Hello,

We supply primary and lower secondary schools with technology kits, and next year's catalogue needs a wired walking robot: a small motorised animal on feet that pupils build themselves and then steer from a hand control on a lead. "Steer" is too strong a word: forward and backward is enough. It must stop as soon as the child lets go, and nothing the child presses may short the cells.

We expect 50,000 kits a year. School tenders are renegotiated every year and go to the cheapest kit that works, so this is a low-cost product. Pupils of ten build it in a double lesson with a small cross-head screwdriver, without glue or solder. They should be able to see how the motor's turning becomes steps.

It walks on school desks. It should cover a metre in 30 seconds and lift its feet 10 mm, because there are always pencils about. Children will hold its feet while it runs, and that must not break it. The built robot goes on a shelf space 140 long, 120 wide and 120 mm high, wherever its feet have stopped. The hand control should be no larger than 80 x 36 x 28 mm. Everything together, with cells, should stay under 150 g.

Supply is 3 V from AA cells (up to 14.5 x 50.5 mm), which schools keep in stock and pupils change without a tool. Our other kits use 2 mm steel rod and holes at 5 mm pitch; please keep to that so that pieces can be reused. We will have it tested to EN 71 and EN IEC 62115 for children over eight.

The maker is a factory that moulds construction pieces for school kits. It accepts no mould with more than one moving side core, and its assembly is bench work by hand.

Regards,
Purchasing, school kits

The designer's answer:

**What a step has to do**

A metre in 30 s is 33 mm/s, and the feet must rise 10 mm. I budget 65 g for the walker and 70 g for the hand box with its cells. The hard load is a child's hand: with the feet held, the motor stalls and its full torque goes through every piece of the drive.

**Two sets of feet**

The body stands on four fixed legs. Two long bars outside them are carried round in a circle. While the bars are low they carry the body forward; while they are high the body stands on its own feet.

I could set the bars half a turn apart, so that one always pushes. But each bar lies 41 mm off the middle, and a body standing on one of them tips sideways onto its fixed feet and drags them. In phase, the bars give a base 82 mm wide. Jointed walking legs would add links and pivots to every leg, and the lesson is short.

The crank throw is 13.5 mm. The bars reach the floor when their pins are 1.1 mm above the axles, so they lift 13.5 - 1.1 = 12.4 mm clear, and the body rises 14.6 mm. A turn gains 2 x 13.46 = 26.9 mm. A throw of 10 mm would lift the bars only 8.9 mm.

**Past the dead centre**

Each bar joins a front and a rear crank, 30 mm apart. If only one axle were driven, the other could turn back whenever the cranks lie level, and that is within 5 degrees of the point where the weight changes feet. So both axles are geared. One pinion between them drives a wheel on each, and both turn the same way.

The axles have two ground flats in one plane, which key the wheels and all four cranks. The layshaft stands 3.2 mm above the axles, 12 degrees up from each. At that angle two identical wheels mesh with their flats parallel. The pupil lays a foot bar across both flats to hold the phase while the pinion goes in.

**Thirty to one, in the open**

The motor is a bought 130-frame type: 2,900 rpm under load, 0.6 mN m running and 3.5 mN m stalled. One stage of 8 to 50 teeth would turn the cranks at 464 rpm. At 13.5 mm radius that is 32 m/s², three times gravity, and the robot would hop. Two stages, 48/8 x 50/10, give 30 to 1 and 97 rpm.

With 80% efficiency the cranks get 0.6 x 30 x 0.8 = 14.4 mN m, and 84 mN m at stall. Lifting the whole walker takes 0.065 x 9.81 x 13.5 = 8.6 mN m.

A closed gearbox would hide what the pupils should see, so the gears stand outside the deck: the white wheel on the right, the two orange ones on the left. The teeth are module 0.5, and 1.5 mm wide on the wheels. If one orange wheel takes the whole stall torque, its tooth carries 84 / 12.5 = 6.7 N. With a form factor of 0.4 that is 6.7 / (1.5 x 0.5 x 0.4) = 22 MPa in acetal. The pinions are nylon, with their teeth shifted outward for thicker roots.

**Deck, face and brackets**

One ABS moulding, 60 x 40 x 2.5 mm, serves as both deck and face, which saves a mould. Its holes take tapping screws at 5 mm pitch along and across the plate. The outer columns stand 17.5 mm from the middle, which leaves 20 - 17.5 - 0.95 = 1.55 mm between hole and edge; on a plate 38 mm wide only 0.55 mm would remain.

Six identical stamped brackets of 0.5 mm steel hold the three shafts. Each has two shaft holes; the layshaft uses the upper one and the axles the lower. The shafts run in bare holes, since the layshaft's surface moves at only 0.05 m/s.

A 0.4 mm steel strap clamps the motor. Its middle is formed 0.3 mm low, so that four screws draw it down onto the can.

**Rods that press in**

Legs, axles and layshaft are 2 mm steel wire, cut to length; for the legs it is hard-drawn spring wire. Knurled ends grip in 1.98 mm holes. In the foot bars and the cranks' pin holes only the last 2.5 mm is tight, so that a pupil can seat the rod against the bench. The axles have no knurl, nor do the crank pins under their collars, so cranks, orange wheels and collars grip plain rod in smaller bores.

Orange polyethylene tees serve twice: as bearings on the crank pins and, upside down, as the fixed feet. On the walker only the tee needs a slide in its mould, for the rod's socket.

**A hand box round two cells**

Three volts means two AA cells. End to end they are 101 mm long, too much for 80. Side by side they are 29 mm wide, and the box comes to 70 x 32 mm with the switch beyond the cells.

A bought reversing slide switch would stay on when released. Instead, each motor lead ends on a spring leaf that rests against the minus rail, and a button pushes it onto the plus rail. One button gives forward, the other reverse. With neither pressed, both leads lie on minus and the motor brakes. With both pressed, both lie on plus, and nothing is shorted.

The door hooks over the fixed floor under the switch with two tongues, and snaps shut with a latch. The latch passes through a window that the two mould halves form, so the shell needs no slide; the door has one.

**Leads**

The two 1 mm leads are knotted inside the box and pinched in a notch at the seam. On the deck each goes down one hole, up another, and is knotted again, so that a pull never reaches the motor's lugs. There the pupil threads and wraps them. All soldering is done at the factory, inside the box.

**Order of building**

1. Press the four inner legs into the bare deck, then screw on the brackets.
2. Slide in the shafts. Press on the orange wheels, collars, layshaft pinion and white wheel. A foot of the motor strap, 0.4 mm thick and still loose, is held between bracket and collar, then between bracket and white wheel, and sets the side play.
3. Press the pinion on the motor and strap it down, then fix the face with two M2 screws from below.
4. Add feet, cranks, bars and collars, then the tail and the leads. These collars stop where the pins' bevelled ends begin.

The hand box comes ready built: buttons and contacts go into the shell, the wired switch on its base closes it, and one screw holds it.

Cells change through the door. The walker's pressed and screwed pieces come apart again; the eyes are stuck on.

**Check against the brief**

- Metre in 30 s: met by calculation, 26.9 mm x 1.61 turns/s = 43 mm/s, or 23 s without slip.
- Foot lift 10 mm: met, 12.4 mm for the bars and 14.6 mm for the inner feet.
- Shelf space: met. The bars sweep 122 mm, the crank pins span 93.8 mm, and the tail reaches 108.6 mm at the top of a step.
- Hand control: met, 70.3 x 32 x 24.3 mm over latch pad and raised buttons.
- Mass: met on my estimate, 135 g.
- 3 V, AA cells, no tool: met. Two 14.5 mm cells lie in a width of 29.4 mm, and one 50.5 mm long leaves its spring 52.3 - 0.6 - 50.5 = 1.2 mm.
- Forward and backward, no shorting: met by the circuit.
- Stop on release: to be tested. The motor brakes, but nothing locks the cranks, so a raised body may sink onto its feet and move up to 13.5 mm further. If it does, the layshaft needs a friction brake. The button force, about 2.3 N, is also an estimate.
- Visible mechanism: met.
- Held feet: missed by calculation. The wheels' teeth see 22 MPa, but the edge of an orange wheel's key sees about 70 MPa, near what acetal bears. A single leg rod that took it all would see 6.2 N x 41.4 mm / 0.785 mm³ = 327 MPa with the crank at full lever, and more if the foot jams near the dead centre, so a leg of soft wire would be the first thing to bend. At 30 degrees from it the stress doubles to 654 MPa, too much for soft wire, so the legs are of hard-drawn spring wire, which is harder to knurl. Nearer still the stress climbs further, to 327 / sin 15° = 1,260 MPa at 15 degrees, and can bend even these. The axles are still of soft wire. From bracket to bar the lever is 20.5 mm, so they see 6.2 N x 20.5 mm / 0.785 mm³ / sin 15° = 626 MPa there, and 6.2 N x 19.3 mm / 0.48 mm³ / sin 15° = 960 MPa where the flat begins in the orange wheel, and would bend before the legs. They must be of hard-drawn wire too, kept to h9 for their grip. A slipping clutch must cap the torque, at a setting still to be worked out; it would also keep the motor from stalling, when 3 V x 0.53 A = 1.6 W heats it. The legs, their holes, the axles and the wheels' keys have to be tested with a foot jammed close to the dead centre.
- 2 mm rod: met. 5 mm pitch: met in the bars, and along and across the plates; missed in the brackets' shaft holes, 3.2 mm apart, and the cranks, 13.5 mm. The gears set the first, so I have to ask you whether it may differ; the cranks should go to 15 mm, which lifts the bars 15 - 1.1 = 13.9 mm.
- One side core at most: met.
- Cross-head screwdriver only, no glue or solder: met. The side play would call for a 0.4 mm feeler as well, but the motor strap's foot is as thick and does its work. The eyes are self-adhesive.
- Double lesson at age ten: to be tested. Setting the play and the phase are the hard steps.
- EN 71 and EN IEC 62115: missed for want of a fuse; the rest is to be tested. A resettable fuse must go between the cells and the plus rail, since a chafed lead or a badly wrapped lug can short them; its rating and its place beside the switch have to be worked out. The open gears and the cranks can nip a finger: unless their force proves harmless, they need a clear guard. The crank pins are 15 mm long and stand 0.3 mm out of their collars; at 20 mm they would stand out 5.3 mm, where a child could be hurt on them.
- Low cost: not costed. Pieces, moulds and bench work have to be priced for 50,000 kits a year.

Two weak spots remain. Only grip holds the cranks and orange wheels on, and at the worst tolerances it falls to 0.002 mm before plating, so those bores or the rod need closer limits before release. And the free lead is only about 145 mm long, so the child's hand has to walk along with the robot; it must be longer, by an amount to be agreed with you.

The model below doesn't have the fuse, the clutch, the hard-drawn axles, the 15 mm cranks, the closer limits or the longer lead yet, and that holds up its release.

design.py (build123d, millimetres) builds the pieces and their assembly, and ends with product, the parts list, where each made piece names the folder of its shop programs. Its other words: bodies: what moves as one, the first standing still; joins: how the copies of a body hold; joints: a tree, each at 0 in the pose drawn; flexible: thin and springy; stops: copies that meet at the end of a range; loops: pins that close a linkage; couples: gears, screws, belts and cables; cables: drawn only; order: each copy with the way it comes from, and how far; show: about six seconds of the product at work; bends: pressed aside as the other moves; in_place: wound, tied or threaded where it sits; limbs: a latch, tab or flap that bends as part of its piece; yearly: how many are made in a year; spec: the ratings, loads, sizes and flows of such a product; turn: leaves its place by turning; drives: what moves each axis; balances: it walks, flies, swims or balances; tolerances: datums, sizes and fits that matter, by piece. Part 1 of 2:

FILE: design.py
"""Wired walking robot kit: one motor, two crank axles, two foot bars and a two-button hand box.

The face looks along -y; +x is the robot's left. The origin is on the floor under the middle of the deck.
"""
from math import acos, asin, atan2, cos, degrees, hypot, radians, sin, tan

from build123d import *


UP = (Align.CENTER, Align.CENTER, Align.MIN)
DOWN = (Align.CENTER, Align.CENTER, Align.MAX)
SIDES = (-1, 1)
FLIP = Rot(180, 0, 0)

# The kit's system: 2 mm rod on a 5 mm grid
GRID = 5
ROD_D = 2
ROD_CHAMFER = 0.3
TIGHT_D = 1.98  # grips a rod's straight knurl, which is 2.1 over its crests and is drawn plain
GRIP_D, SOFT_GRIP_D, GRIP_BAND = 1.94, 1.92, 0.032  # acetal and polyethylene grip plain rod, at either end of this band
AXLE_UNDER = 0.026  # the most that an axle may be under size; drawn h9 wire keeps it
EASED_D, TIGHT_L, GRIP_L = 2.1, 2.5, 1.5  # long holes are tight only at their far end, so that about 50 N seats a rod
KEY_FLAT = 0.5  # from the axis to the flat of a 2 x 1.5 D shaft
PILOT_D = 1.9  # takes a 2.3 tapping screw
BOLT_D, BOLT_L, BOLT_HEAD, BOLT_HOLE = 2, 5, (4, 1.6), 2.2  # ISO 7045 M2
RUN_D = 2.2  # a rod turns in it
LEAD_IN = 0.3
SIDE_PLAY = 0.2
DRAFT = 1
RIB_DRAFT = 0.5

# Plate: deck and face
PLATE_L, PLATE_W, PLATE_T = 60, 40, 2.5
PLATE_CORNER, PLATE_EDGE, PLATE_SINK = 1.2, 0.3, 0.15
PLATE_ROWS = 12
FULL_ROWS = (0, 4, 11)  # counted from the end without windows
SIDE_COLUMN, MID_COLUMN = 3.5 * GRID, GRID / 2
WINDOW_L, WINDOW_W, WINDOW_X, WINDOW_Y, WINDOW_CORNER = 30, 8.5, 9.5, -10, 0.4
ROW = [GRID * ((PLATE_ROWS - 1) / 2 - r) for r in range(PLATE_ROWS)]
CORNERS = [(side * SIDE_COLUMN, y) for side in SIDES for y in (ROW[-1], ROW[0])]
NECK_HOLES = [(side * MID_COLUMN, ROW[-1]) for side in SIDES]

# Tee: foot of the inner legs, and bearing of the outer ones
TEE_D, TEE_W, TEE_EDGE = 5.2, 4.8, 0.8
STEM_D, STEM_L, SOCKET = 4.3, 7.4, 4
COLLAR_D, COLLAR_L, COLLAR_EDGE = 4.8, 3, 0.4

# Legs and foot bars
INNER_LEG_L, OUTER_LEG_L = 50, 43
BAR_L, BAR_W, BAR_H, BAR_EDGE = 95, 6, 6, 0.5
BAR_HOLES, BAR_SEATS = 19, (5, 11)  # the rods' holes, counted from the front
BAR_ROW = [GRID * (n - (BAR_HOLES - 1) / 2) for n in range(BAR_HOLES)]
SCORE_FIRST, SCORE_PITCH, SCORES, SCORE_W = GRID, 4 * GRID, 5, 0.5  # vee grooves in both sides, at which a bar can be cut shorter
BAR_FLOOR = 1  # under the holes, so that no rod scratches the table
LEG_FOOT_Z = TEE_D / 2 + STEM_L - SOCKET
DECK_TOP = LEG_FOOT_Z + INNER_LEG_L
DECK_Z = DECK_TOP - PLATE_T

# Steel brackets
SHEET_T, BRACKET_W, BRACKET_BEND, BRACKET_CORNER = 0.5, 10, 0.3, 1
SCREW_D, SCREW_L, SCREW_PITCH, SCREW_HOLE = 2.3, 4, 0.8, 2.4  # they pass right through the plates, and their blunt tips show
SCREW_HEAD, SCREW_TIP = (3.8, 1.5), (1.3, 1)  # across, high
BRACKET_TOE, BRACKET_HEEL, BRACKET_SHOULDER, BRACKET_TIP = 2.4, 2.5, 1.3, 2.2
BEARING_D, UPPER_HOLE, LOWER_HOLE = 2.15, 4, 7.2  # the knurls pass; the shafts run in the bare holes with under 1 N each, at 0.05 m/s
BRACKET_X = SIDE_COLUMN + BRACKET_HEEL + SHEET_T
FACE_LEAN, ANGLE_HOLE, ANGLE_LEG, ANGLE_BEND = 21, 9, 12, 0.8
ANGLE_T = 0.8  # bears the whole kit when it is picked up by the face
NECK_COLLAR = 0.6  # tapped collars in its foot: these two screws come from below, where a straight driver reaches them
FACE_ROW = 5

# Motor, frame 130
CAN_D, CAN_FLAT, CAN_L, CAN_WALL, CAN_EDGE = 20.4, 15.4, 20, 0.6, 1.3
MOTOR_L, MOTOR_SHAFT_L, MOTOR_BOSS_D, MOTOR_BOSS_L, MOTOR_TAIL_L = 25.1, 11.8, 6.15, 1.6, 2.1
VENT_L, VENT_W, VENT_BACK = 3.2, 1.2, 2.6
CAP_KEY_W, CAP_KEY_L = 5, 2  # the end cap's keys lie in notches of the can's rim
LUG_X, LUG_W, LUG_H, LUG_T, LUG_HOLE, LUG_BLOCK = 3.2, 2, 3.2, 0.3, 1, 1
BUSH_D, BUSH_L = 4.9, 2
MAGNET_BORE, MAGNET_L, MAGNET_SPAN = 13.6, 12, 11.5
CORE_D, CORE_L, CORE_MID, POLE_W, POLE_SHOE, POLE_GAP = 13, 8, 10, 2, 1, 2
COIL_W, COIL_FROM, COIL_TO, COIL_END = 5, 2.2, 4.8, 1.5
COMMUTATOR_D, COMMUTATOR_L, BRUSH_T, BRUSH_W = 3.6, 4, 0.15, 1.5
MOTOR_X, MOTOR_Z = -13.5, DECK_TOP + CAN_FLAT / 2
STRAP_T, STRAP_W, STRAP_FOOT, STRAP_TOE, STRAP_HOLE_Y = 0.4, 13, 15.5, 2, ROW[3]
STRAP_SHOULDER, STRAP_TUCK, STRAP_CORNER, STRAP_BEND = 48, 10, 1, 0.4
STRAP_GRIP = 0.3  # its middle is lower than the can by more than its forming varies
STRAP_PAD, STRAP_DISH, STRAP_DISH_R = 2, 6, 20  # the top is formed dished, and all but flattens as the screws draw it down, so that the deck does not bow
STRAP_EASE = 0.2  # its round sides stand so much higher than the can's, so that only the dished top bears

# Gears: module 0.5, 20 degrees, 48 / 8 x 50 / 10 = 30 to 1
MODULE, PRESSURE_ANGLE, THINNING = 0.5, 20, 0.04
# The layshaft stands 12 degrees above both axles; at that angle two like wheels mesh with their flats parallel.
WHEEL_TEETH, WHEEL_SHIFT, WHEEL_TIP_D, WHEEL_ROOT_D, WHEEL_W = 50, 0.1, 26.1, 23.8, 1.5
WHITE_TEETH, WHITE_TIP_D, WHITE_ROOT_D, WHITE_HUB_L = 48, 25, 22.7, 1.5  # it runs between the axles' collars, 0.4 clear of each
HUB_D, HUB_L, NOSE_D, NOSE_L = 4.6, 4, 4, 0.4
WHEEL_L, PINION_L = HUB_L + WHEEL_W + NOSE_L, 5
MOTOR_TEETH, MOTOR_SHIFT, MOTOR_TIP_D, MOTOR_ROOT_D = 8, 0.35, 5.2, 3.2
LAY_TEETH, LAY_SHIFT, LAY_TIP_D, LAY_ROOT_D = 10, 0.5, 6.3, 4.3
RATIO = WHITE_TEETH / MOTOR_TEETH * WHEEL_TEETH / LAY_TEETH

# Shafts and cranks
AXLE_L, AXLE_Y, AXLE_Z = 70, 3 * GRID, DECK_Z - LOWER_HOLE
LAYSHAFT_L, LAYSHAFT_Z = 54, DECK_Z - UPPER_HOLE
HUB_X = BRACKET_X + SIDE_PLAY
LAY_PINION_L = LAYSHAFT_L / 2 - HUB_X  # pressed flush with the shaft's end, it keeps the knurls out of the brackets
THROW, CRANK_BOSS_D, CRANK_HUB_L, CRANK_EYE_L = 13.5, 5, 10, 6.5
CRANK_ARM_W, CRANK_ARM_T, CRANK_EDGE = 4.2, 3.2, 0.5
PIN_L, PIN_HEAD_D, PIN_HEAD_H, PIN_HEAD_EDGE = 15, 3.6, 1, 0.7  # only the pin's chamfer stands out of its collar
BAR_X = 41
CRANK_X = BAR_X - TEE_W / 2 - SIDE_PLAY
CRANK_SOCKET = AXLE_L / 2 - (CRANK_X - CRANK_HUB_L)
WHEEL_SEAT = 1  # the round part of the wheel's bore, before its key
AXLE_FLATS = (CRANK_SOCKET + SIDE_PLAY, AXLE_L / 2 - HUB_X - WHEEL_SEAT)  # lengths at the right and the left end
PIN_Z = BAR_FLOOR + OUTER_LEG_L + STEM_L - SOCKET
CRANK_RISE = degrees(asin((PIN_Z - AXLE_Z) / THROW))  # bars and inner feet both stand on the floor
PIN_AHEAD = THROW * cos(radians(CRANK_RISE))

# Eyes and tail
EYE_D, EYE_BACK_T, EYE_H, EYE_FILM, EYE_RIM = 18, 0.5, 3.2, 0.2, 0.5
EYE_X, EYE_Y, PUPIL_D, PUPIL_T, PUPIL_DROP = 9.05, 20.7, 10, 0.4, 3.1
TAIL_D, TAIL_WIRE_D, TAIL_X = 6, 1.8, -1.5 * GRID
TAIL_PATH = [(0, 3.1), (6, 3.2), (13.5, 5.8), (22, 11), (27, 20), (30, 29), (30.5, 38)]  # behind and above its hole
TAIL_END = (-5, 4.6)

# Hand box: x along it toward the buttons, z = 0 underneath
BOX_L, BOX_W = 70, 32
BOX_LOW, BOX_HIGH, SEAM_Z = 18.5, 21.5, 3.5
BOX_CORNER, BOX_EDGE, BOX_BELLY, WALL, FLOOR = 5, 2, 3, 1.2, 1.3
RAMP_X, RAMP_RUN, RAMP_FOOT = 17.5, 3, 3
SEAM_GROOVE = 0.4
SCOOP_W, SCOOP_DEPTH, LEDGE_Z = 7.4, 2.2, 9.5
LATCH_W, LATCH_T, LATCH_TOP, LATCH_BARB, LATCH_LAND, LATCH_RELIEF = 5.6, 1, 12.2, 0.6, 0.4, 1
LATCH_LEAD, LATCH_MOUTH = 0.25, 0.6  # ramp and chamfer inside the end wall
THUMB_W, THUMB_Z, THUMB_PROUD, THUMB_PLAY, THUMB_GROOVES, THUMB_GROOVE = 3, 7, 0.3, 0.2, (8.2, 9.4), 0.5
BOX_PLAY = 0.1
BOX_AT, BOX_TURN = (1.5, -75, 0), 11.5
BUTTON_X, BUTTON_Y, BUTTON_D, BUTTON_TOP, BUTTON_DISH, BUTTON_EDGE = 28.7, 7.5, 6.2, 24, 0.8, 0.5
BUTTON_BORE, GUIDE_D, GUIDE_Z, SKIRT_D, SKIRT_Z, BUTTON_WALL = 6.5, 8.6, 17, 8.4, 13, 1
WEB_T, PLUNGER_W = 1.5, 1.8
CORD_D, CORD_PINCH, JUMPER_D = 1, 0.2, 0.6

# Cell bay for two IEC LR6 (AA) cells, 14.5 x 50.5 at most, with a nip of 1 at least
CELL_D, CELL_L, CELL_NIP_D, CELL_NIP_L, CELL_EDGE = 14.3, 50.3, 5.1, 1.2, 0.5
CELL_Y, CELL_Z, CRADLE_R, CRADLE_X, CRADLE_Z = 7.25, 8.55, 7.4, (-20, 8), 12
RIB_T, KEEPER_Z, KEEPER_LAP, BACKER_Z, BACKER_Y = 1, 11, 1.6, 5, (5.2, 9.3)
CONTACT_T, CONTACT_TOP, CONTACT_BOTTOM, CONTACT_W, CONTACT_CORNER, CONTACT_BEND = 0.3, 15.5, 2.6, 12.4, 0.5, 0.3
DIMPLE_D, DIMPLE_H = 2, 0.6  # meets the shortest nip while the cell's shoulder is still 0.5 off the keepers
LINK_X, LINK_W, LINK_BOTTOM, CONTACT_CHAMFER = -31.5, 27.8, FLOOR + BOX_PLAY, 2
SPRING_D, SPRING_TIP_D, SPRING_WIRE, SPRING_TURNS = 8, 3.5, 0.5, 3
SPRING_FREE, SPRING_ROOM = 5, 1.4  # 2.8 to 4.9 N on cells of 49.2 to 50.5
TAB_W, TAB_L, SOLDER_HOLE = 2.4, 2, 0.8  # the tabs end short of the switch, which comes in past them
STUD_X, STUD_D, STUD_HOLE, STUD_HEAD_D, STUD_HEAD_H, EAR_W = LINK_X + 3.5, 1.6, 1.8, 3, 0.7, 4  # the link's ear is heat-staked to the roof
ROOF_Z = BOX_LOW - WALL
CONTACT_X = LINK_X + 2 * CONTACT_T + SPRING_ROOM + CELL_L + DIMPLE_H  # backs of the two end contacts
PARTITION_X = CONTACT_X + 1.6
SPLIT_X = CONTACT_X - BOX_PLAY  # between door and switch base
DOOR_TONGUE_Y, DOOR_TONGUE_W, DOOR_TONGUE_L, DOOR_TONGUE_T = 12.1, 1.8, 1.5, 1
DOOR_LUG_X, BASE_LUG_X, BASE_LUG_Y, LUG_TOP, LUG_DEPTH = (-25, 0), 24.5, 6.5, 4.5, 1.5

# Change-over switch
# Each leaf presses up on a pip of the minus rail with 1.7 N. Its button takes it off that pip, and at 2.3 N lands its paddle
# on a pip of the plus rail, which is also the button's stop. The case screw stands between the buttons and takes the thumb's force.
SMALL_SCREW_D, SMALL_SCREW_L, CASE_SCREW_L, SMALL_PILOT, SMALL_HOLE, SMALL_BOSS_D = 1.7, 5, 15, 1.35, 1.8, 3.5
SMALL_HEAD, SMALL_TIP = (3.2, 1.4), (0.3, 1.4)
CASE_EAR_D, CASE_SINK_D, CASE_SINK, CASE_TUBE_D, CASE_TUBE_Z, CASE_PILOT_L = 5.6, 3.6, 2.3, 3.8, 12, 8
SWITCH_Z, PEG_D, PEG_HOLE, PEG_H, POST_RIB = 7.6, 1, 1.1, 0.7, 1.6
LEAF_T, LEAF_W, LEAF_LANE, LEAF_SCREW, PAD_W, PAD_BACK, PAD_CORNER = 0.35, 2.5, 3.45, (1, -11.2), 3.2, 3.9, 1.2
LEAF_PEG, LEAF_EYE, LEAF_ROOT, LEAF_BEND, PADDLE_W, PADDLE_LAP = 2.7, (2.8, -0.4), 2.2, 1.5, 2.6, 1.2
LEAF_SET, LEAF_OVERBEND = 3, 7  # degrees: as it sits, and how much further it is formed
SADDLE_L, SADDLE_Y = 2.5, 1.4  # the rib that a leaf's root bears on
RAIL_SCREW, RAIL_SLOT, PIP_D = 3.9, 4.1, 0.8
PLUS_T, PLUS_PIP, PLUS_RAIL_Z, PLUS_RAIL_W, PLUS_RAIL_L, TAG_Y, TAG_L, TAG_BEND = 0.3, 0.6, 6.7, 6.2, 17.8, 2, 2.6, 0.3
MINUS_T, MINUS_PIP, FORK_W, FORK_BACK, FORK_PRONG, FORK_ARM, FORK_TAG, FORK_EYE, FORK_CORNER = 0.8, 0.3, 9.7, 5.8, 1.5, 9, 11.7, 10.2, 0.4
LEAF_TAPER, FORK_TAPER, TAG_TAPER, MINUS_PIP_X = 0.9, 0.6, 0.2, 3.15  # blades and fork taper, to clear the walls when their screws turn them through their play
STRIP_CORNER = 0.3
BUTTON_FREE, BUTTON_TRAVEL, LEAF_SWING = 0.3, 0.85, 2.9


def polar(r, angle):
    return Vector(r * cos(radians(angle)), r * sin(radians(angle)))


def bent_section(plane, start, heading, moves, t):
    """Section of a bent strip. Its middle line runs from start; a move is a length, or (angle to the left, inside radius)."""
    with BuildSketch(plane) as section:
        with BuildLine():
            here = Vector(*start)
            Line(here + polar(t / 2, heading + 90), here + polar(t / 2, heading - 90))
            for move in moves:
                if isinstance(move, tuple):
                    angle, radius = move
                    square = 90 if angle > 0 else -90
                    centre = here + polar(radius + t / 2, heading + square)
                    for r in (radius, radius + t):
                        ThreePointArc(*[centre + polar(r, heading - square + angle * f) for f in (0, 0.5, 1)])
                    heading += angle
                    here = centre + polar(radius + t / 2, heading - square)
                else:
                    for side in SIDES:
                        edge = here + polar(t / 2, heading + side * 90)
                        Line(edge, edge + polar(move, heading))
                    here += polar(move, heading)
            Line(here + polar(t / 2, heading + 90), here + polar(t / 2, heading - 90))
        make_face()
    return section.sketch


def gear_outline(teeth, shift, tip_d, root_d):
    """Involute teeth; the first points along +x."""
    def involute(angle):
        return degrees(tan(angle) - angle)

    alpha = radians(PRESSURE_ANGLE)
    base = MODULE * teeth / 2 * cos(alpha)
    half = (90 + degrees(2 * shift * tan(alpha) - THINNING / MODULE)) / teeth + involute(alpha)
    foot = max(base, root_d / 2)
    radii = [foot + (tip_d / 2 - foot) * f * f for f in (0, 0.4, 0.6, 0.8, 1)]
    flank = [(r, half - involute(acos(base / r))) for r in radii]
    with BuildSketch() as outline:
        with BuildLine():
            for k in range(teeth):
                mid, step = 360 * k / teeth, 360 / teeth
                for side in SIDES:
                    Spline(*[polar(r, mid + side * a) for r, a in flank])
                    if foot > root_d / 2:
                        Line(polar(root_d / 2, mid + side * half), polar(foot, mid + side * half))
                ThreePointArc(*[polar(tip_d / 2, mid + side * flank[-1][1]) for side in (-1, 0, 1)])
                ThreePointArc(*[polar(root_d / 2, mid + a) for a in (flank[0][1], step / 2, step - flank[0][1])])
        make_face()
    return outline.sketch


class cored_hole(BasePartObject):
    """A blind hole with draft, d across at its mouth, cut downward from each location."""

    def __init__(self, d, depth):
        pin = Solid.make_cone(d / 2, d / 2 - depth * tan(radians(RIB_DRAFT)), depth, -Plane.XY)
        super().__init__(pin, mode=Mode.SUBTRACT)


class dimple(BasePartObject):
    """One side of an emboss: a flat top, d across and h high, with walls at 45 degrees."""

    def __init__(self, d, h, mode=Mode.ADD):
        super().__init__(Solid.make_cone(d / 2 + h, d / 2, h), mode=mode)


def keyed_section(z, d):
    """The section of a bore for an axle, with its flat toward +x."""
    with BuildSketch(Plane.XY.offset(z)) as section:
        Circle(d / 2)
        with Locations((KEY_FLAT, 0)):
            Rectangle(d, d, align=(Align.MIN, Align.CENTER), mode=Mode.SUBTRACT)
    return section.sketch


def rims(part, d):
    """The circular edges of that diameter."""
    return part.edges().filter_by(GeomType.CIRCLE).filter_by(lambda e: abs(2 * e.radius - d) < 1e-4)


# ---------------------------------------------------------------- the walker's mouldings

def plate_holes():
    holes = [(side * x, y) for side in SIDES for x in (MID_COLUMN, SIDE_COLUMN) for y in ROW]
    holes += [(side * (MID_COLUMN + k * GRID), ROW[r]) for side in SIDES for k in (1, 2) for r in FULL_ROWS]
    return holes


def make_plate():
    with BuildPart() as plate:
        with BuildSketch():
            RectangleRounded(PLATE_W, PLATE_L, PLATE_CORNER)
            with Locations(*[(side * WINDOW_X, WINDOW_Y) for side in SIDES]):
                RectangleRounded(WINDOW_W, WINDOW_L, WINDOW_CORNER, mode=Mode.SUBTRACT)
        extrude(amount=PLATE_T)
        fillet(plate.edges().filter_by(Plane.XY), PLATE_EDGE)
        with Locations(*[hole for hole in plate_holes() if hole not in CORNERS + NECK_HOLES]):
            Hole(PILOT_D / 2)
        with Locations(*NECK_HOLES):
            Hole(BOLT_HOLE / 2)
        with Locations(*CORNERS):
            Hole(TIGHT_D / 2)
        chamfer(rims(plate, PILOT_D) + rims(plate, TIGHT_D), PLATE_SINK)
    return plate.part


def make_foot_bar():
    with BuildPart() as bar:
        with BuildSketch():
            RectangleRounded(BAR_W, BAR_L, BAR_EDGE + LEAD_IN)
        extrude(amount=BAR_H, taper=RIB_DRAFT)
        fillet(bar.edges().group_by(Axis.Z)[-1], BAR_EDGE)
        with BuildSketch(), Locations(*[(side * BAR_W / 2, SCORE_FIRST + n * SCORE_PITCH - BAR_L / 2) for side in SIDES for n in range(SCORES)]):
            RegularPolygon(SCORE_W / 2, 4)
        extrude(amount=BAR_H, taper=-RIB_DRAFT, mode=Mode.SUBTRACT)
        for n, y in enumerate(BAR_ROW):
            with Locations((0, y, BAR_H)):
                if n in BAR_SEATS:
                    Hole(TIGHT_D / 2, BAR_H - BAR_FLOOR)
                    Hole(EASED_D / 2, BAR_H - BAR_FLOOR - TIGHT_L)
                else:
                    cored_hole(TIGHT_D, BAR_H - BAR_FLOOR)
        chamfer((rims(bar, TIGHT_D) + rims(bar, EASED_D)).group_by(Axis.Z)[-1], PLATE_SINK)
    return bar.part


def make_tee():
    """The cross hole runs along x; the stem and its socket point down."""
    with BuildPart() as tee:
        Cylinder(TEE_D / 2, TEE_W, rotation=(0, 90, 0))
        fillet(rims(tee, TEE_D), TEE_EDGE)
        Cylinder(STEM_D / 2, STEM_L, align=DOWN)
        fillet(tee.edges().sort_by(Axis.Z)[0], LEAD_IN)
        Cylinder(RUN_D / 2, TEE_W, rotation=(0, 90, 0), mode=Mode.SUBTRACT)
        with Locations((0, 0, -STEM_L)):
            Cylinder(TIGHT_D / 2, SOCKET, align=UP, mode=Mode.SUBTRACT)
        chamfer([*rims(tee, RUN_D), rims(tee, TIGHT_D).sort_by(Axis.Z)[0]], LEAD_IN)
    return tee.part


def make_collar():
    with BuildPart() as collar:
        Cylinder(COLLAR_D / 2, COLLAR_L, align=UP)
        fillet(rims(collar, COLLAR_D), COLLAR_EDGE)
        Hole(SOFT_GRIP_D / 2)
        chamfer(rims(collar, SOFT_GRIP_D), LEAD_IN)
    return collar.part


def make_crank():
    """The outer face lies on z = 0; hub and eye point toward the body."""
    with BuildPart() as crank:
        with BuildSketch():
            Rectangle(THROW, CRANK_ARM_W, align=(Align.MIN, Align.CENTER))
        extrude(amount=CRANK_ARM_T, taper=DRAFT)
        fillet(crank.edges().filter_by(Axis.X).group_by(Axis.Z)[-1], 2 * CRANK_EDGE)
        for x, length in ((0, CRANK_HUB_L), (THROW, CRANK_EYE_L)):
            with BuildSketch(), Locations((x, 0)):
                Circle(CRANK_BOSS_D / 2)
            extrude(amount=length, taper=DRAFT)
            fillet(crank.edges().filter_by_position(Axis.Z, length - 0.01, length + 0.01), CRANK_EDGE)
        # the keyed socket clocks the crank, and the axle stops on its floor
        for d, depth in ((GRIP_D, CRANK_SOCKET), (EASED_D, CRANK_SOCKET - GRIP_L)):
            extrude(keyed_section(CRANK_HUB_L, d), amount=depth, dir=(0, 0, -1), mode=Mode.SUBTRACT)
        with Locations((THROW, 0, CRANK_EYE_L)):
            Hole(TIGHT_D / 2)
            Hole(EASED_D / 2, CRANK_EYE_L - TIGHT_L)
        mouths = [crank.faces().filter_by_position(Axis.Z, z - 0.01, z + 0.01).filter_by(Plane.XY)[0] for z in (CRANK_HUB_L, CRANK_EYE_L)]
        chamfer([edge for face in mouths for edge in face.inner_wires()[0].edges()], LEAD_IN)
    return crank.part


def wheel_blank(teeth, shift, tip_d, root_d, hub_l):
    """The hub's end lies on z = 0."""
    with BuildPart() as wheel:
        with Locations((0, 0, hub_l)):
            add(Solid.extrude(gear_outline(teeth, shift, tip_d, root_d).face(), (0, 0, WHEEL_W)))
        with BuildSketch(Plane.XY.offset(hub_l)):
            Circle(HUB_D / 2)
        extrude(amount=-hub_l, taper=DRAFT)
    return wheel.part


def make_white_wheel():
    """Its hub runs against the bracket."""
    with BuildPart() as wheel:
        add(wheel_blank(WHITE_TEETH, 0, WHITE_TIP_D, WHITE_ROOT_D, WHITE_HUB_L))
        Hole(TIGHT_D / 2)
        chamfer(rims(wheel, TIGHT_D), LEAD_IN)
    return wheel.part


def make_orange_wheel():
    """Its nose runs against the bracket; the key in its bore clocks it, and stops at the end of the axle's flat."""
    with BuildPart() as wheel:
        add(wheel_blank(WHEEL_TEETH, WHEEL_SHIFT, WHEEL_TIP_D, WHEEL_ROOT_D, HUB_L))
        with Locations((0, 0, WHEEL_L)):
            Cylinder(NOSE_D / 2, NOSE_L, align=DOWN)
            Hole(EASED_D / 2, WHEEL_SEAT)
        for d, depth in ((GRIP_D, WHEEL_L), (EASED_D, WHEEL_L - GRIP_L)):
            extrude(keyed_section(WHEEL_L, d), amount=depth, dir=(0, 0, -1), mode=Mode.SUBTRACT)
        chamfer(rims(wheel, EASED_D).group_by(Axis.Z)[-1], LEAD_IN)
    return wheel.part


def pinion(teeth, shift, tip_d, root_d, length):
    with BuildPart() as gear:
        extrude(gear_outline(teeth, shift, tip_d, root_d), amount=length, dir=(0, 0, 1))
        Hole(TIGHT_D / 2)
        chamfer(rims(gear, TIGHT_D).sort_by(Axis.Z)[0], LEAD_IN)
    return gear.part


def make_motor_pinion():
    return pinion(MOTOR_TEETH, MOTOR_SHIFT, MOTOR_TIP_D, MOTOR_ROOT_D, PINION_L)  # the motor is bought with its shaft knurled under the pinion


def make_layshaft_pinion():
    return pinion(LAY_TEETH, LAY_SHIFT, LAY_TIP_D, LAY_ROOT_D, LAY_PINION_L)


# ---------------------------------------------------------------- wire pieces

def rod(length):
    with BuildPart() as wire:
        Cylinder(ROD_D / 2, length, align=UP)
        chamfer(rims(wire, ROD_D), ROD_CHAMFER)
    return wire.part


def make_inner_leg():
    return rod(INNER_LEG_L)  # knurled in the deck and in the foot


def make_outer_leg():
    return rod(OUTER_LEG_L)  # knurled in the bar and in the tee


def make_axle():
    """Two flats in one plane key both cranks and the wheel; it is round and smooth in the brackets"""
    with BuildPart() as axle:
        add(rod(AXLE_L))
        for z, length in ((0, AXLE_FLATS[0]), (AXLE_L - AXLE_FLATS[1], AXLE_FLATS[1])):
            with Locations((KEY_FLAT, 0, z)):
                Box(ROD_D, ROD_D, length, align=(Align.MIN, Align.CENTER, Align.MIN), mode=Mode.SUBTRACT)
    return axle.part


def make_layshaft():
    return rod(LAYSHAFT_L)  # knurled under the wheel and the pinion


def make_crank_pin():
    """The head bears on z = 0; the shank points down."""
    with BuildPart() as pin:
        Cylinder(ROD_D / 2, PIN_L, align=DOWN)
        chamfer(rims(pin, ROD_D).sort_by(Axis.Z)[0], ROD_CHAMFER)
        Cylinder(PIN_HEAD_D / 2, PIN_HEAD_H, align=UP)
        fillet(rims(pin, PIN_HEAD_D).sort_by(Axis.Z)[-1], PIN_HEAD_EDGE)
    return pin.part


# ---------------------------------------------------------------- the walker's stampings

SHAFT_BRACKET_MOVES = [BRACKET_TOE + BRACKET_HEEL - BRACKET_BEND, (-90, BRACKET_BEND), LOWER_HOLE + BRACKET_TIP - BRACKET_BEND - SHEET_T]


def bracket_apex():
    """The depth at which the upright's sides would meet; they are tangent to its round tip."""
    drop = LOWER_HOLE - BRACKET_SHOULDER
    return BRACKET_SHOULDER + BRACKET_W / 2 * tan(atan2(drop, BRACKET_W / 2) + asin(BRACKET_TIP / hypot(drop, BRACKET_W / 2)))


def bracket_upright():
    """The tapered upright, x across it and y up, with the deck's underside at y = 0."""
    half = BRACKET_W / 2
    with BuildSketch() as upright:
        Polygon((half, 0), (-half, 0), (-half, -BRACKET_SHOULDER), (0, -bracket_apex()), (half, -BRACKET_SHOULDER), align=None)
        fillet(upright.vertices().sort_by(Axis.Y)[0], BRACKET_TIP)
    return upright.sketch


def make_shaft_bracket():
    """The flange lies under z = 0 with its screw holes on the y axis; the upright hangs on the +x side."""
    with BuildPart() as bracket:
        extrude(bent_section(Plane.XZ, (-BRACKET_TOE, -SHEET_T / 2), 0, SHAFT_BRACKET_MOVES, SHEET_T), amount=BRACKET_W / 2, both=True)
        fillet(bracket.edges().filter_by(Axis.Z).group_by(Axis.X)[0], BRACKET_CORNER)
        extrude(Plane.YZ * bracket_upright(), amount=BRACKET_W, both=True, mode=Mode.INTERSECT)
        with GridLocations(0, GRID, 1, 2):
            Hole(SCREW_HOLE / 2)
        with Locations(Plane.YZ), Locations((0, -UPPER_HOLE), (0, -LOWER_HOLE)):
            Hole(BEARING_D / 2)
    return bracket.part


ANGLE_FLAT = ANGLE_LEG - (ANGLE_BEND + ANGLE_T) * tan(radians(90 + FACE_LEAN) / 2)
FACE_BRACKET_MOVES = [ANGLE_FLAT, (-90 - FACE_LEAN, ANGLE_BEND), ANGLE_FLAT]
FACE_SEAT = Plane(Vector(0, -ANGLE_HOLE) + Vector(0, sin(radians(FACE_LEAN)), cos(radians(FACE_LEAN))) * ANGLE_HOLE,
                  x_dir=(1, 0, 0), z_dir=(0, -cos(radians(FACE_LEAN)), sin(radians(FACE_LEAN))))  # between the upper holes, looking forward


def make_face_bracket():
    """The foot stands on z = 0 with its holes on the x axis."""
    with BuildPart() as bracket:
        extrude(bent_section(Plane.YZ, (ANGLE_LEG - ANGLE_HOLE, ANGLE_T / 2), 180, FACE_BRACKET_MOVES, ANGLE_T), amount=BRACKET_W / 2, both=True)
        ends = bracket.edges().filter_by(GeomType.LINE).filter_by(lambda e: abs(e.length - ANGLE_T) < 1e-4)
        fillet(ends, BRACKET_CORNER)
        with GridLocations(GRID, 0, 2, 1):
            Cylinder((BOLT_D + ANGLE_T) / 2, ANGLE_T + NECK_COLLAR, align=UP)
            Cylinder(BOLT_D / 2, ANGLE_T + NECK_COLLAR, align=UP, mode=Mode.SUBTRACT)
        with Locations(FACE_SEAT), GridLocations(GRID, 0, 2, 1):
            Cylinder(SCREW_HOLE / 2, 3 * ANGLE_T, mode=Mode.SUBTRACT)
    return bracket.part


def strap_moves():
    """Foot, waist, round side, shoulder and dished top of the strap, then the same down the other side."""
    r, shoulder, tuck, dish = CAN_D / 2, radians(STRAP_SHOULDER), radians(STRAP_TUCK), radians(STRAP_DISH)
    dish_y = STRAP_PAD / 2 + (STRAP_DISH_R + STRAP_T) * sin(dish)
    dish_z = CAN_FLAT / 2 - STRAP_GRIP - STRAP_EASE + (STRAP_DISH_R + STRAP_T) * (1 - cos(dish))
    slope = (r - dish_y * sin(shoulder) - dish_z * cos(shoulder)) / sin(shoulder + dish)
    setback = STRAP_CORNER * tan((shoulder + dish) / 2)
    slant = (dish_z + slope * sin(dish) - r * cos(shoulder)) / sin(shoulder) - setback
    outside = r + STRAP_T
    waist = (CAN_FLAT / 2 + STRAP_EASE - outside * sin(tuck) - STRAP_T - STRAP_BEND * (1 + sin(tuck))) / cos(tuck)
    foot = STRAP_FOOT - ((outside + STRAP_BEND) * cos(tuck) - waist * sin(tuck))
    side = [foot, (90 + STRAP_TUCK, STRAP_BEND), waist, (STRAP_SHOULDER - 90 - STRAP_TUCK, r), slant,
            (-STRAP_SHOULDER - STRAP_DISH, STRAP_CORNER), slope - setback, (STRAP_DISH, STRAP_DISH_R)]
    return side + [STRAP_PAD] + side[::-1]


def make_motor_strap():
    """The feet stand on z = 0; the motor passes through along x."""
    with BuildPart() as strap:
        extrude(bent_section(Plane.YZ, (-STRAP_FOOT, STRAP_T / 2), 0, strap_moves(), STRAP_T), amount=STRAP_W / 2, both=True)
        tips = strap.edges().filter_by(Axis.Z).group_by(Axis.Y)
        fillet(tips[0] + tips[-1], STRAP_TOE)
        with GridLocations(GRID, 2 * STRAP_HOLE_Y, 2, 2):
            Hole(SCREW_HOLE / 2)
    return strap.part


# ---------------------------------------------------------------- bought pieces

def pan_screw(d, length, head_d, head_h, tip_d, tip_l):
    """Pan head with a cross recess."""
    with BuildPart() as screw:
        with BuildSketch(Plane.XZ):
            with BuildLine():
                Polyline((head_d / 3, head_h), (0, head_h), (0, -length), (tip_d / 2, -length), (d / 2, tip_l - length), (d / 2, 0), (head_d / 2, 0), (head_d / 2, head_h / 2))
                RadiusArc((head_d / 2, head_h / 2), (head_d / 3, head_h), -0.6 * d)
            make_face()
        revolve(axis=Axis.Z)
        for turn in (0, 90):
            with BuildSketch(Plane.XZ.rotated((0, 0, turn))):
                Polygon((-0.15 * d, 0.3 * head_h), (0.15 * d, 0.3 * head_h), (0.55 * d, head_h), (-0.55 * d, head_h), align=None)
            extrude(amount=0.11 * d, both=True, mode=Mode.SUBTRACT)
    return screw.part


def make_screw():
    return pan_screw(SCREW_D, SCREW_L, *SCREW_HEAD, *SCREW_TIP)


def make_neck_screw():
    return pan_screw(BOLT_D, BOLT_L, *BOLT_HEAD, BOLT_D - 2 * ROD_CHAMFER, ROD_CHAMFER)


def make_small_screw():
    return pan_screw(SMALL_SCREW_D, SMALL_SCREW_L, *SMALL_HEAD, *SMALL_TIP)


def make_case_screw():
    return pan_screw(SMALL_SCREW_D, CASE_SCREW_L, *SMALL_HEAD, *SMALL_TIP)


def can_section(inset=0, z=0):
    with BuildSketch(Plane.XY.offset(z)) as section:
        Circle(CAN_D / 2 - inset)
        Rectangle(CAN_D, CAN_FLAT - 2 * inset, mode=Mode.INTERSECT)
        fillet(section.vertices().filter_by(lambda v: abs(v.Y) > 1), CAN_EDGE + 0.5 - inset)
    return section.sketch


def make_motor_can():
    """Frame 130. The front face lies on z = 0, the shaft points along +z, and the flats face along y."""
    with BuildPart() as can:
        extrude(can_section(), amount=-CAN_L)
        fillet(can.edges().group_by(Axis.Z)[-1], CAN_EDGE)
        Cylinder(MOTOR_BOSS_D / 2, MOTOR_BOSS_L, align=UP)
        extrude(can_section(CAN_WALL, -CAN_WALL), amount=-CAN_L, mode=Mode.SUBTRACT)
        Hole(BUSH_D / 2)
        with BuildSketch(Plane.YZ), Locations((0, -VENT_BACK)):
            SlotOverall(VENT_L, VENT_W)
        extrude(amount=CAN_D, both=True, mode=Mode.SUBTRACT)
        with Locations((0, 0, -CAN_L)):
            Box(2 * CAN_D, CAP_KEY_W, CAP_KEY_L, align=UP, mode=Mode.SUBTRACT)
    return can.part


LUG_Z = -(CAN_L + MOTOR_L) / 2
LUG_EYE = CAN_FLAT / 2 + LUG_H - LUG_W / 2
BRUSH_X = (COMMUTATOR_D + BRUSH_T) / 2


def make_motor_cap():
    with BuildPart() as cap:
        extrude(can_section(0, -CAN_L), amount=CAN_L - MOTOR_L)
        fillet(cap.edges().group_by(Axis.Z)[0], CAN_WALL)
        with Locations((0, 0, -MOTOR_L)):
            Cylinder(MOTOR_BOSS_D / 2, MOTOR_TAIL_L, align=DOWN)
        with Locations((0, CAN_FLAT / 2, LUG_Z)):
            Box(2 * LUG_X + 2 * LUG_W, 2 * LUG_BLOCK, 2 * LUG_W)
        extrude(can_section(2 * CAN_WALL, -CAN_L), amount=CAN_L + 2 * CAN_WALL - MOTOR_L, mode=Mode.SUBTRACT)
        with BuildSketch(Plane.XY.offset(-CAN_L)):
            Circle(CAN_D / 2 - BOX_PLAY)
            Circle(CAN_D / 2 - CAN_WALL - LEAD_IN, mode=Mode.SUBTRACT)
            Rectangle(2 * CAN_D, CAP_KEY_W, mode=Mode.INTERSECT)
        extrude(amount=CAP_KEY_L)
        with Locations((0, 0, 2 * CAN_WALL - MOTOR_L)):
            Hole(BUSH_D / 2, BUSH_L + CAN_WALL)
        for turn in (0, 180):
            with Locations(Pos(0, 0, LUG_Z) * Rot(0, turn, 0)):
                add(make_motor_brush(), mode=Mode.SUBTRACT)
    return cap.part


def make_motor_brush():
    """Solder lug and the brush leaf that bears on the commutator."""
    with BuildPart() as brush:
        with BuildSketch(), Locations((LUG_X, 0)):
            with Locations((0, LUG_EYE - LUG_H / 2 - LUG_W / 4)):
                SlotOverall(LUG_H + 1.5 * LUG_W, LUG_W, rotation=90)
            with Locations((0, LUG_EYE)):
                Circle(LUG_HOLE / 2, mode=Mode.SUBTRACT)
        extrude(amount=LUG_T / 2, both=True)
        with BuildSketch():
            with BuildLine():
                Polyline((BRUSH_X, -COMMUTATOR_D / 2), (BRUSH_X, COMMUTATOR_D / 2), (LUG_X, CAN_FLAT / 2 - 2.5 * CAN_WALL))
                offset(amount=BRUSH_T / 2)
            make_face()
        extrude(amount=BRUSH_W / 2, both=True)
    return brush.part


def make_motor_magnet():
    with BuildPart() as magnet:
        with BuildSketch():
            Circle(CAN_D / 2 - CAN_WALL)
            Circle(MAGNET_BORE / 2, mode=Mode.SUBTRACT)
            Rectangle(CAN_D, MAGNET_SPAN, align=(Align.MIN, Align.CENTER), mode=Mode.INTERSECT)
        extrude(amount=MAGNET_L / 2, both=True)
    return magnet.part


def make_motor_bush():
    with BuildPart() as bush:
        Cylinder(BUSH_D / 2, BUSH_L, align=DOWN)
        Hole(ROD_D / 2 + 0.02)
    return bush.part


def make_motor_rotor():
    """Shaft and three-pole core."""
    with BuildPart() as rotor:
        with Locations((0, 0, MOTOR_SHAFT_L)):
            Cylinder(ROD_D / 2, MOTOR_SHAFT_L + MOTOR_L + CAN_WALL, align=DOWN)
        chamfer(rims(rotor, ROD_D), ROD_CHAMFER)
        with BuildSketch(Plane.XY.offset(-CORE_MID)):
            Circle(CORE_D / 2)
            Circle(CORE_D / 2 - POLE_SHOE, mode=Mode.SUBTRACT)
            with PolarLocations(CORE_D / 2, 3, 60):
                Rectangle(3 * POLE_SHOE, POLE_GAP, mode=Mode.SUBTRACT)
            Circle(COIL_FROM)
            with PolarLocations(0, 3):
                Rectangle(CORE_D / 2 - POLE_SHOE / 2, POLE_W, align=(Align.MIN, Align.CENTER))
        extrude(amount=CORE_L / 2, both=True)
        with Locations((0, 0, -CAN_WALL - SIDE_PLAY)):
            Cylinder(COMMUTATOR_D / 2, CAN_WALL, align=DOWN)  # thrust collar
    return rotor.part


def make_motor_coil():
    with BuildPart() as coil:
        with BuildSketch(Plane.YZ.offset(COIL_FROM)):
            RectangleRounded(COIL_W, CORE_L + 2 * COIL_END, COIL_END)
            Rectangle(POLE_W, CORE_L, mode=Mode.SUBTRACT)
        extrude(amount=COIL_TO - COIL_FROM)
    return coil.part


def make_motor_commutator():
    with BuildPart() as commutator:
        with BuildSketch():
            Circle(COMMUTATOR_D / 2)
            Circle(ROD_D / 2, mode=Mode.SUBTRACT)
            with PolarLocations(COMMUTATOR_D / 2, 3, 30):
                Rectangle(CAN_WALL, LUG_T, mode=Mode.SUBTRACT)
        extrude(amount=COMMUTATOR_L, dir=(0, 0, 1))
    return commutator.part


def make_eye_back():
    with BuildPart() as back:
        Cylinder(EYE_D / 2, EYE_BACK_T, align=UP)
    return back.part


def make_eye_dome():
    with BuildPart() as dome:
        Cylinder(EYE_D / 2, EYE_FILM, align=UP)
        for inset, mode in ((0, Mode.ADD), (EYE_FILM, Mode.SUBTRACT)):
            with BuildSketch(Plane.XZ):
                Ellipse(EYE_D / 2 - EYE_RIM - inset, EYE_H - inset)
                Rectangle(EYE_D, EYE_D, align=Align.MIN, mode=Mode.INTERSECT)
            revolve(axis=Axis.Z, mode=mode)
    return dome.part


def make_eye_pupil():
    with BuildPart() as pupil:
        Cylinder(PUPIL_D / 2, PUPIL_T, align=UP)
    return pupil.part


def make_tail():
    """Chenille stem, looped through a hole at the origin and round the deck's edge, where its pile is pressed flat."""
    with BuildPart() as tail:
        with BuildLine(Plane.YZ) as sweep_path:
            Spline(*TAIL_PATH, tangents=((1, 0), (0, 1)))
        with BuildSketch(Plane(sweep_path.line @ 0, z_dir=sweep_path.line % 0)):
            Circle(TAIL_D / 2)
        sweep(path=sweep_path.line)
        fillet(tail.edges().sort_by(Axis.Z)[-1], TAIL_D / 4)
        start, end = Vector(0, *TAIL_PATH[0]) + Vector(0, TAIL_WIRE_D, 0), Vector(0, *TAIL_END)
        with BuildSketch(Plane(start, x_dir=(1, 0, 0), z_dir=end - start)):
            Circle(0.45 * TAIL_D)
        extrude(amount=(end - start).length + 1)
        fillet(tail.edges().sort_by(Axis.Y)[0], TAIL_D / 4)
        loop_w = PLATE_L / 2 - ROW[0] + TAIL_WIRE_D / 2
        with BuildLine(Plane.YZ) as loop:
            low = -PLATE_T - TAIL_WIRE_D
            FilletPolyline((0, TAIL_PATH[0][1]), (0, low), (loop_w, low), (loop_w, TAIL_PATH[0][1]), radius=0.45 * loop_w)
        with BuildSketch(Plane(loop.line @ 0, z_dir=loop.line % 0)):
            Circle(TAIL_WIRE_D / 2)
        sweep(path=loop.line)
    return tail.part


def make_cell():
    with BuildPart() as cell:
        Cylinder(CELL_D / 2, CELL_L - CELL_NIP_L, align=UP)
        fillet(rims(cell, CELL_D), CELL_EDGE)
        Cylinder(CELL_NIP_D / 2, CELL_L, align=UP)
    return cell.part


def make_cell_spring():
    """A conical spring as it sits, its turns nested; the flat first turn lies on z = 0"""
    def on_wire(turn):
        radius = (SPRING_D - SPRING_WIRE - (SPRING_D - SPRING_TIP_D) * turn / (SPRING_TURNS + 1)) / 2
        risen = min(1, max(0, (turn - 0.5) / SPRING_TURNS))
        return polar(radius, 360 * turn) + Vector(0, 0, SPRING_WIRE / 2 + (SPRING_ROOM - SPRING_WIRE) * risen)

    with BuildPart() as spring:
        with BuildLine() as coil:
            Spline(*[on_wire(n / 12) for n in range(12 * (SPRING_TURNS + 1) + 1)])
        with BuildSketch(Plane(coil.line @ 0, z_dir=coil.line % 0)):
            Circle(SPRING_WIRE / 2)
        sweep(path=coil.line)
    return spring.part


# ---------------------------------------------------------------- the hand box

def box_plan(inset):
    with BuildSketch(Plane.XY.offset(SEAM_Z)) as plan:
        RectangleRounded(BOX_L - 2 * inset, BOX_W - 2 * inset, BOX_CORNER - inset)
    return plan.sketch


def shell_skin(inset):
    """The stepped body above the seam, or the room that lies inset inside it."""
    ramp = RAMP_X + inset * tan(atan2(BOX_HIGH - BOX_LOW, RAMP_RUN) / 2)
    with BuildPart() as skin:
        extrude(box_plan(inset), amount=BOX_HIGH + 1 - SEAM_Z, taper=DRAFT)
        with BuildSketch(Plane.XZ) as side:
            Polygon((-BOX_L, 0), (BOX_L, 0), (BOX_L, BOX_HIGH - inset), (ramp + RAMP_RUN, BOX_HIGH - inset), (ramp, BOX_LOW - inset), (-BOX_L, BOX_LOW - inset), align=None)
            fillet(side.vertices().filter_by(lambda v: abs(v.X - ramp) < 1e-4), RAMP_FOOT + inset)
        extrude(amount=BOX_W, both=True, mode=Mode.INTERSECT)
        top = skin.edges().filter_by(lambda e: e.bounding_box().min.Z > BOX_LOW - inset - 0.01)
        fillet(top.filter_by(lambda e: abs(e.center().Y) > 1 or abs(e.center().X) > BOX_L / 2 - BOX_CORNER), BOX_EDGE - inset)
    return skin.part


INNER_X, INNER_Y = BOX_L / 2 - WALL, BOX_W / 2 - WALL


def scoop(grown):
    """The thumb's hollow above the latch's ledge, or its backing."""
    with BuildPart() as hollow:
        for z in (LEDGE_Z - grown, BOX_HIGH):
            spread = grown + (z - LEDGE_Z) * tan(radians(RIB_DRAFT))
            with BuildSketch(Plane.XY.offset(z)), Locations((-BOX_L / 2, 0)):
                Ellipse(SCOOP_DEPTH + spread, SCOOP_W / 2 + spread)
        loft()
    return hollow.part


def shell_room():
    """What the core leaves free: the room less its ribs, boss and button guides"""
    def ribs(z, spots):
        with BuildSketch(Plane.XY.offset(z)) as tips:
            for x0, x1, y0, y1 in spots:
                with Locations(((x0 + x1) / 2, (y0 + y1) / 2)):
                    Rectangle(abs(x1 - x0), abs(y1 - y0))
        return tips.sketch

    def ease(z):
        return (CONTACT_TOP - z) * tan(radians(RIB_DRAFT))  # ribs close on the contacts at their top edge

    backers = [(side * y - RIB_T / 2, side * y + RIB_T / 2) for side in SIDES for y in BACKER_Y]
    near, far = LINK_X + CONTACT_T + ease(KEEPER_Z), CONTACT_X - CONTACT_T - ease(KEEPER_Z)
    outer_keepers = [(side * (LINK_W / 2 - KEEPER_LAP), side * BOX_W) for side in SIDES]
    inner_keeper = CELL_Y - CONTACT_W / 2 + KEEPER_LAP
    divider, fence = CELL_Y - CONTACT_W / 2 - 2 * BOX_PLAY, CELL_Y + CONTACT_W / 2 + 2 * BOX_PLAY
    with BuildPart() as cradles:
        extrude(ribs(CRADLE_Z, [(x - RIB_T / 2, x + RIB_T / 2, -BOX_W, BOX_W) for x in CRADLE_X]), amount=BOX_HIGH, taper=-RIB_DRAFT)
        with Locations(*[(0, side * CELL_Y, CELL_Z) for side in SIDES]):
            Cylinder(CRADLE_R, BOX_L, rotation=(0, 90, 0), mode=Mode.SUBTRACT)
    with BuildPart() as room:
        add(shell_skin(WALL))
        add([cradles.part, scoop(RIB_T)], mode=Mode.SUBTRACT)
        for z, spots in (
            (SEAM_Z, [(PARTITION_X - RIB_T / 2, PARTITION_X + RIB_T / 2, -BOX_W, BOX_W)]),
            (BACKER_Z, [(-BOX_L, LINK_X - ease(BACKER_Z), *y) for y in backers] + [(CONTACT_X + ease(BACKER_Z), PARTITION_X, *y) for y in backers]),
            (KEEPER_Z, [(near, near + RIB_T, *y) for y in outer_keepers] + [(far - RIB_T, far, *y) for y in outer_keepers + [(-inner_keeper, inner_keeper)]]),
            (KEEPER_Z, [(far - RIB_T / 2, PARTITION_X, *y) for y in ((-BOX_W, -fence), (-divider, divider), (fence, BOX_W))]),
            (CONTACT_TOP, [(-BOX_L, near + RIB_T / 2, *y) for y in backers] + [(far - RIB_T / 2, PARTITION_X, *y) for y in backers]),
            (GUIDE_Z, [(BUTTON_X, BOX_L, side * BUTTON_Y - GUIDE_D / 3, side * BUTTON_Y + GUIDE_D / 3) for side in SIDES]),
        ):
            extrude(ribs(z, spots), amount=BOX_HIGH, taper=-RIB_DRAFT, mode=Mode.SUBTRACT)
        for z, spots, d in (
            (CASE_TUBE_Z, [(BUTTON_X, 0)], SMALL_BOSS_D),
            (GUIDE_Z, [(BUTTON_X, side * BUTTON_Y) for side in SIDES], GUIDE_D),
        ):
            with BuildSketch(Plane.XY.offset(z)), Locations(*spots):
                Circle(d / 2)
            extrude(amount=BOX_HIGH, taper=-RIB_DRAFT, mode=Mode.SUBTRACT)
    return room.part


LATCH_SLOT_X = -INNER_X + BOX_PLAY


def latch_slot():
    """The room for the latch. Its chamfer catches the tip of the tilted latch, and its ramp makes up for the tilt."""
    back, top = LINK_X + CONTACT_T, LATCH_TOP + LEAD_IN
    with BuildPart() as slot:
        with BuildSketch(Plane.XZ):
            Polygon((-INNER_X - LATCH_LEAD, SEAM_Z + LATCH_MOUTH), (-INNER_X - LATCH_MOUTH, SEAM_Z), (back, SEAM_Z), (back, top), (LATCH_SLOT_X, top),
                    (LATCH_SLOT_X, LEDGE_Z - LEAD_IN), align=None)
        extrude(amount=LATCH_W / 2 + LEAD_IN, both=True)
    return slot.part


def thumb_slot():
    """Passes the latch's thumb pad through the end wall, between the two ledges."""
    half = THUMB_W / 2 + THUMB_PLAY
    with BuildPart() as slot:
        with BuildSketch(Plane.YZ.offset(-INNER_X)):
            mouth = half + (LEDGE_Z - SEAM_Z) * tan(radians(DRAFT))
            side = [(mouth + LEAD_IN, SEAM_Z), (mouth, SEAM_Z + LEAD_IN), (half, LEDGE_Z)]
            Polygon(*side, *[(-y, z) for y, z in reversed(side)], align=None)
        extrude(amount=2 * WALL, both=True)
    return slot.part

def make_box_shell(staked=True):
    with BuildPart() as shell:
        add(shell_skin(0))
        add(shell_room(), mode=Mode.SUBTRACT)
        for hollow in (scoop(0), latch_slot(), thumb_slot()):
            add(hollow, mode=Mode.SUBTRACT)
        # the stud that keeps the link contact in: its head is melted from a plain pin
        with Locations((STUD_X, 0, ROOF_Z)):
            Cylinder(STUD_D / 2, CONTACT_T + STUD_HEAD_H * (1 if staked else (STUD_HEAD_D / STUD_D) ** 2), align=DOWN)
        if staked:
            with Locations((STUD_X, 0, ROOF_Z - CONTACT_T)):
                Cylinder(STUD_HEAD_D / 2, STUD_HEAD_H, align=DOWN)
        with Locations(*[Pos(BUTTON_X, side * BUTTON_Y, GUIDE_Z) * FLIP for side in SIDES]):
            cored_hole(BUTTON_BORE, BOX_HIGH - GUIDE_Z)
        chamfer(rims(shell, BUTTON_BORE).group_by(Axis.Z)[0], LEAD_IN)
        with Locations(Pos(BUTTON_X, 0, CASE_TUBE_Z) * FLIP):
            cored_hole(SMALL_PILOT, CASE_PILOT_L)
        # the notch pinches both wires against the base's rim, and is too low for the knots behind it
        with Locations((INNER_X, 0, SEAM_Z)):
            Box(4 * WALL, 2 * (CORD_D + CORD_PINCH), CORD_D - CORD_PINCH, align=UP, mode=Mode.SUBTRACT)
    return shell.part


def tub_skin(inset):
    """The body under the seam, or the room inside it."""
    with BuildPart() as skin:
        extrude(box_plan(inset), amount=FLOOR * inset / WALL - SEAM_Z, taper=DRAFT)
        fillet(skin.edges().group_by(Axis.Z)[0], BOX_BELLY - inset)
    return skin.part


def tub(end, keep):
    """The underside on one side of the split, with a groove along its seams."""
    with BuildPart() as half:
        add(tub_skin(0))
        split(bisect_by=Plane.YZ.offset(end), keep=keep)
        seams = half.faces().sort_by(Axis.Z)[-1].edges() + half.faces().sort_by_distance((end, 0, SEAM_Z / 2))[0].edges()
        chamfer(seams, SEAM_GROOVE)
        add(tub_skin(WALL), mode=Mode.SUBTRACT)
    return half.part


def lug():
    """A locating lug on the rim at the origin, which stands inside the shell's wall; +x points inward"""
    with BuildPart() as rib:
        with BuildSketch(Plane.XZ):
            Polygon((-WALL / 3, FLOOR + WALL), (LUG_DEPTH, FLOOR / 1.5), (LUG_DEPTH - LEAD_IN / 3, LUG_TOP), (BOX_PLAY + LEAD_IN, LUG_TOP), (BOX_PLAY, LUG_TOP - LEAD_IN),
                    (BOX_PLAY, SEAM_Z), (-WALL / 3, SEAM_Z), align=None)
        extrude(amount=WALL / 2, both=True)
    return rib.part


LATCH_X = LATCH_SLOT_X + BOX_PLAY


def latch_relief():
    """Frees the latch from the door's rim, so that it springs from the floor"""
    with BuildPart() as relief, Locations((BOX_BELLY - BOX_L / 2 + BOX_PLAY, 0, FLOOR)):
        Box(2 * BOX_BELLY, LATCH_W + 2 * LATCH_RELIEF, SEAM_Z, align=(Align.MAX, Align.CENTER, Align.MIN))
    return relief.part


def make_battery_door():
    with BuildPart() as door:
        add(tub(SPLIT_X - BOX_PLAY, Keep.BOTTOM))
        with Locations(*[Pos(x, side * INNER_Y) * Rot(0, 0, -90 * side) for x in DOOR_LUG_X for side in SIDES]):
            add(lug())
        # two tongues reach over the switch base's floor
        with BuildSketch(Plane.XZ):
            Polygon((SPLIT_X - 2 * DOOR_TONGUE_L, FLOOR), (SPLIT_X - BOX_PLAY, FLOOR), (SPLIT_X - BOX_PLAY, FLOOR + BOX_PLAY), (SPLIT_X + DOOR_TONGUE_L - LEAD_IN, FLOOR + BOX_PLAY),
                    (SPLIT_X + DOOR_TONGUE_L, FLOOR + BOX_PLAY + LEAD_IN), (SPLIT_X + DOOR_TONGUE_L, FLOOR + BOX_PLAY + DOOR_TONGUE_T),
                    (SPLIT_X - DOOR_TONGUE_L, FLOOR + BOX_PLAY + DOOR_TONGUE_T), align=None)
        tongue = extrude(amount=DOOR_TONGUE_W / 2, both=True, mode=Mode.PRIVATE)
        with GridLocations(0, 2 * DOOR_TONGUE_Y, 1, 2):
            add(tongue)
        # the latch: a barb on each side of the pad catches 0.5 deep, and its ramp runs right across the tip; it bends 0.7 as the door shuts
        add(latch_relief(), mode=Mode.SUBTRACT)
        root, hook, tip, face = FLOOR + 2 * LEAD_IN, LEDGE_Z + BOX_PLAY, LATCH_X + LATCH_T - BOX_PLAY, -BOX_L / 2 - THUMB_PROUD
        with BuildSketch(Plane.XZ):
            Polygon((LATCH_X - LEAD_IN, FLOOR), (LATCH_X + LATCH_T + LEAD_IN, FLOOR), (LATCH_X + LATCH_T, root), (tip, LATCH_TOP), (tip - LEAD_IN, LATCH_TOP),
                    (LATCH_X - LATCH_BARB, hook + LATCH_LAND), (LATCH_X - LATCH_BARB, hook), (LATCH_X, hook), (LATCH_X, root), align=None)
        extrude(amount=LATCH_W / 2, both=True)
        # 2 N on the ribbed pad frees it; the link contact behind it is its stop
        with BuildSketch(Plane.YZ.offset(tip - LEAD_IN)) as pad, Locations((0, THUMB_Z)):
            Rectangle(THUMB_W, LATCH_TOP - THUMB_Z, align=(Align.CENTER, Align.MIN))
            fillet(pad.vertices().group_by(Axis.Y)[-1], THUMB_W / 3)
        extrude(amount=face - tip + LEAD_IN)
        chamfer(door.faces().sort_by(Axis.X)[0].edges(), LEAD_IN)
        with BuildSketch(Plane.XZ), Locations(*[(face, z) for z in THUMB_GROOVES]):
            RegularPolygon(THUMB_GROOVE / 2, 4)
        extrude(amount=THUMB_W, both=True, mode=Mode.SUBTRACT)
    return door.part


def leaf_top(y):
    """The height of a leaf's upper face at rest, y from the middle of the switch toward its tip."""
    return SWITCH_Z + LEAF_T + (y - LEAF_SCREW[1] - LEAF_ROOT) * tan(radians(LEAF_SET))


MINUS_RAIL_Z = leaf_top(BUTTON_Y + PIP_D / 2) + MINUS_PIP
SWITCH_MIDDLE = Pos(BUTTON_X, 0)
LEAF_SEATS = [SWITCH_MIDDLE * Rot(0, 0, turn) * Pos(*LEAF_SCREW, SWITCH_Z) for turn in (0, 180)]
RAIL_SEATS = [SWITCH_MIDDLE * Pos(0, side * RAIL_SCREW, z) for side, z in ((1, PLUS_RAIL_Z), (-1, MINUS_RAIL_Z))]
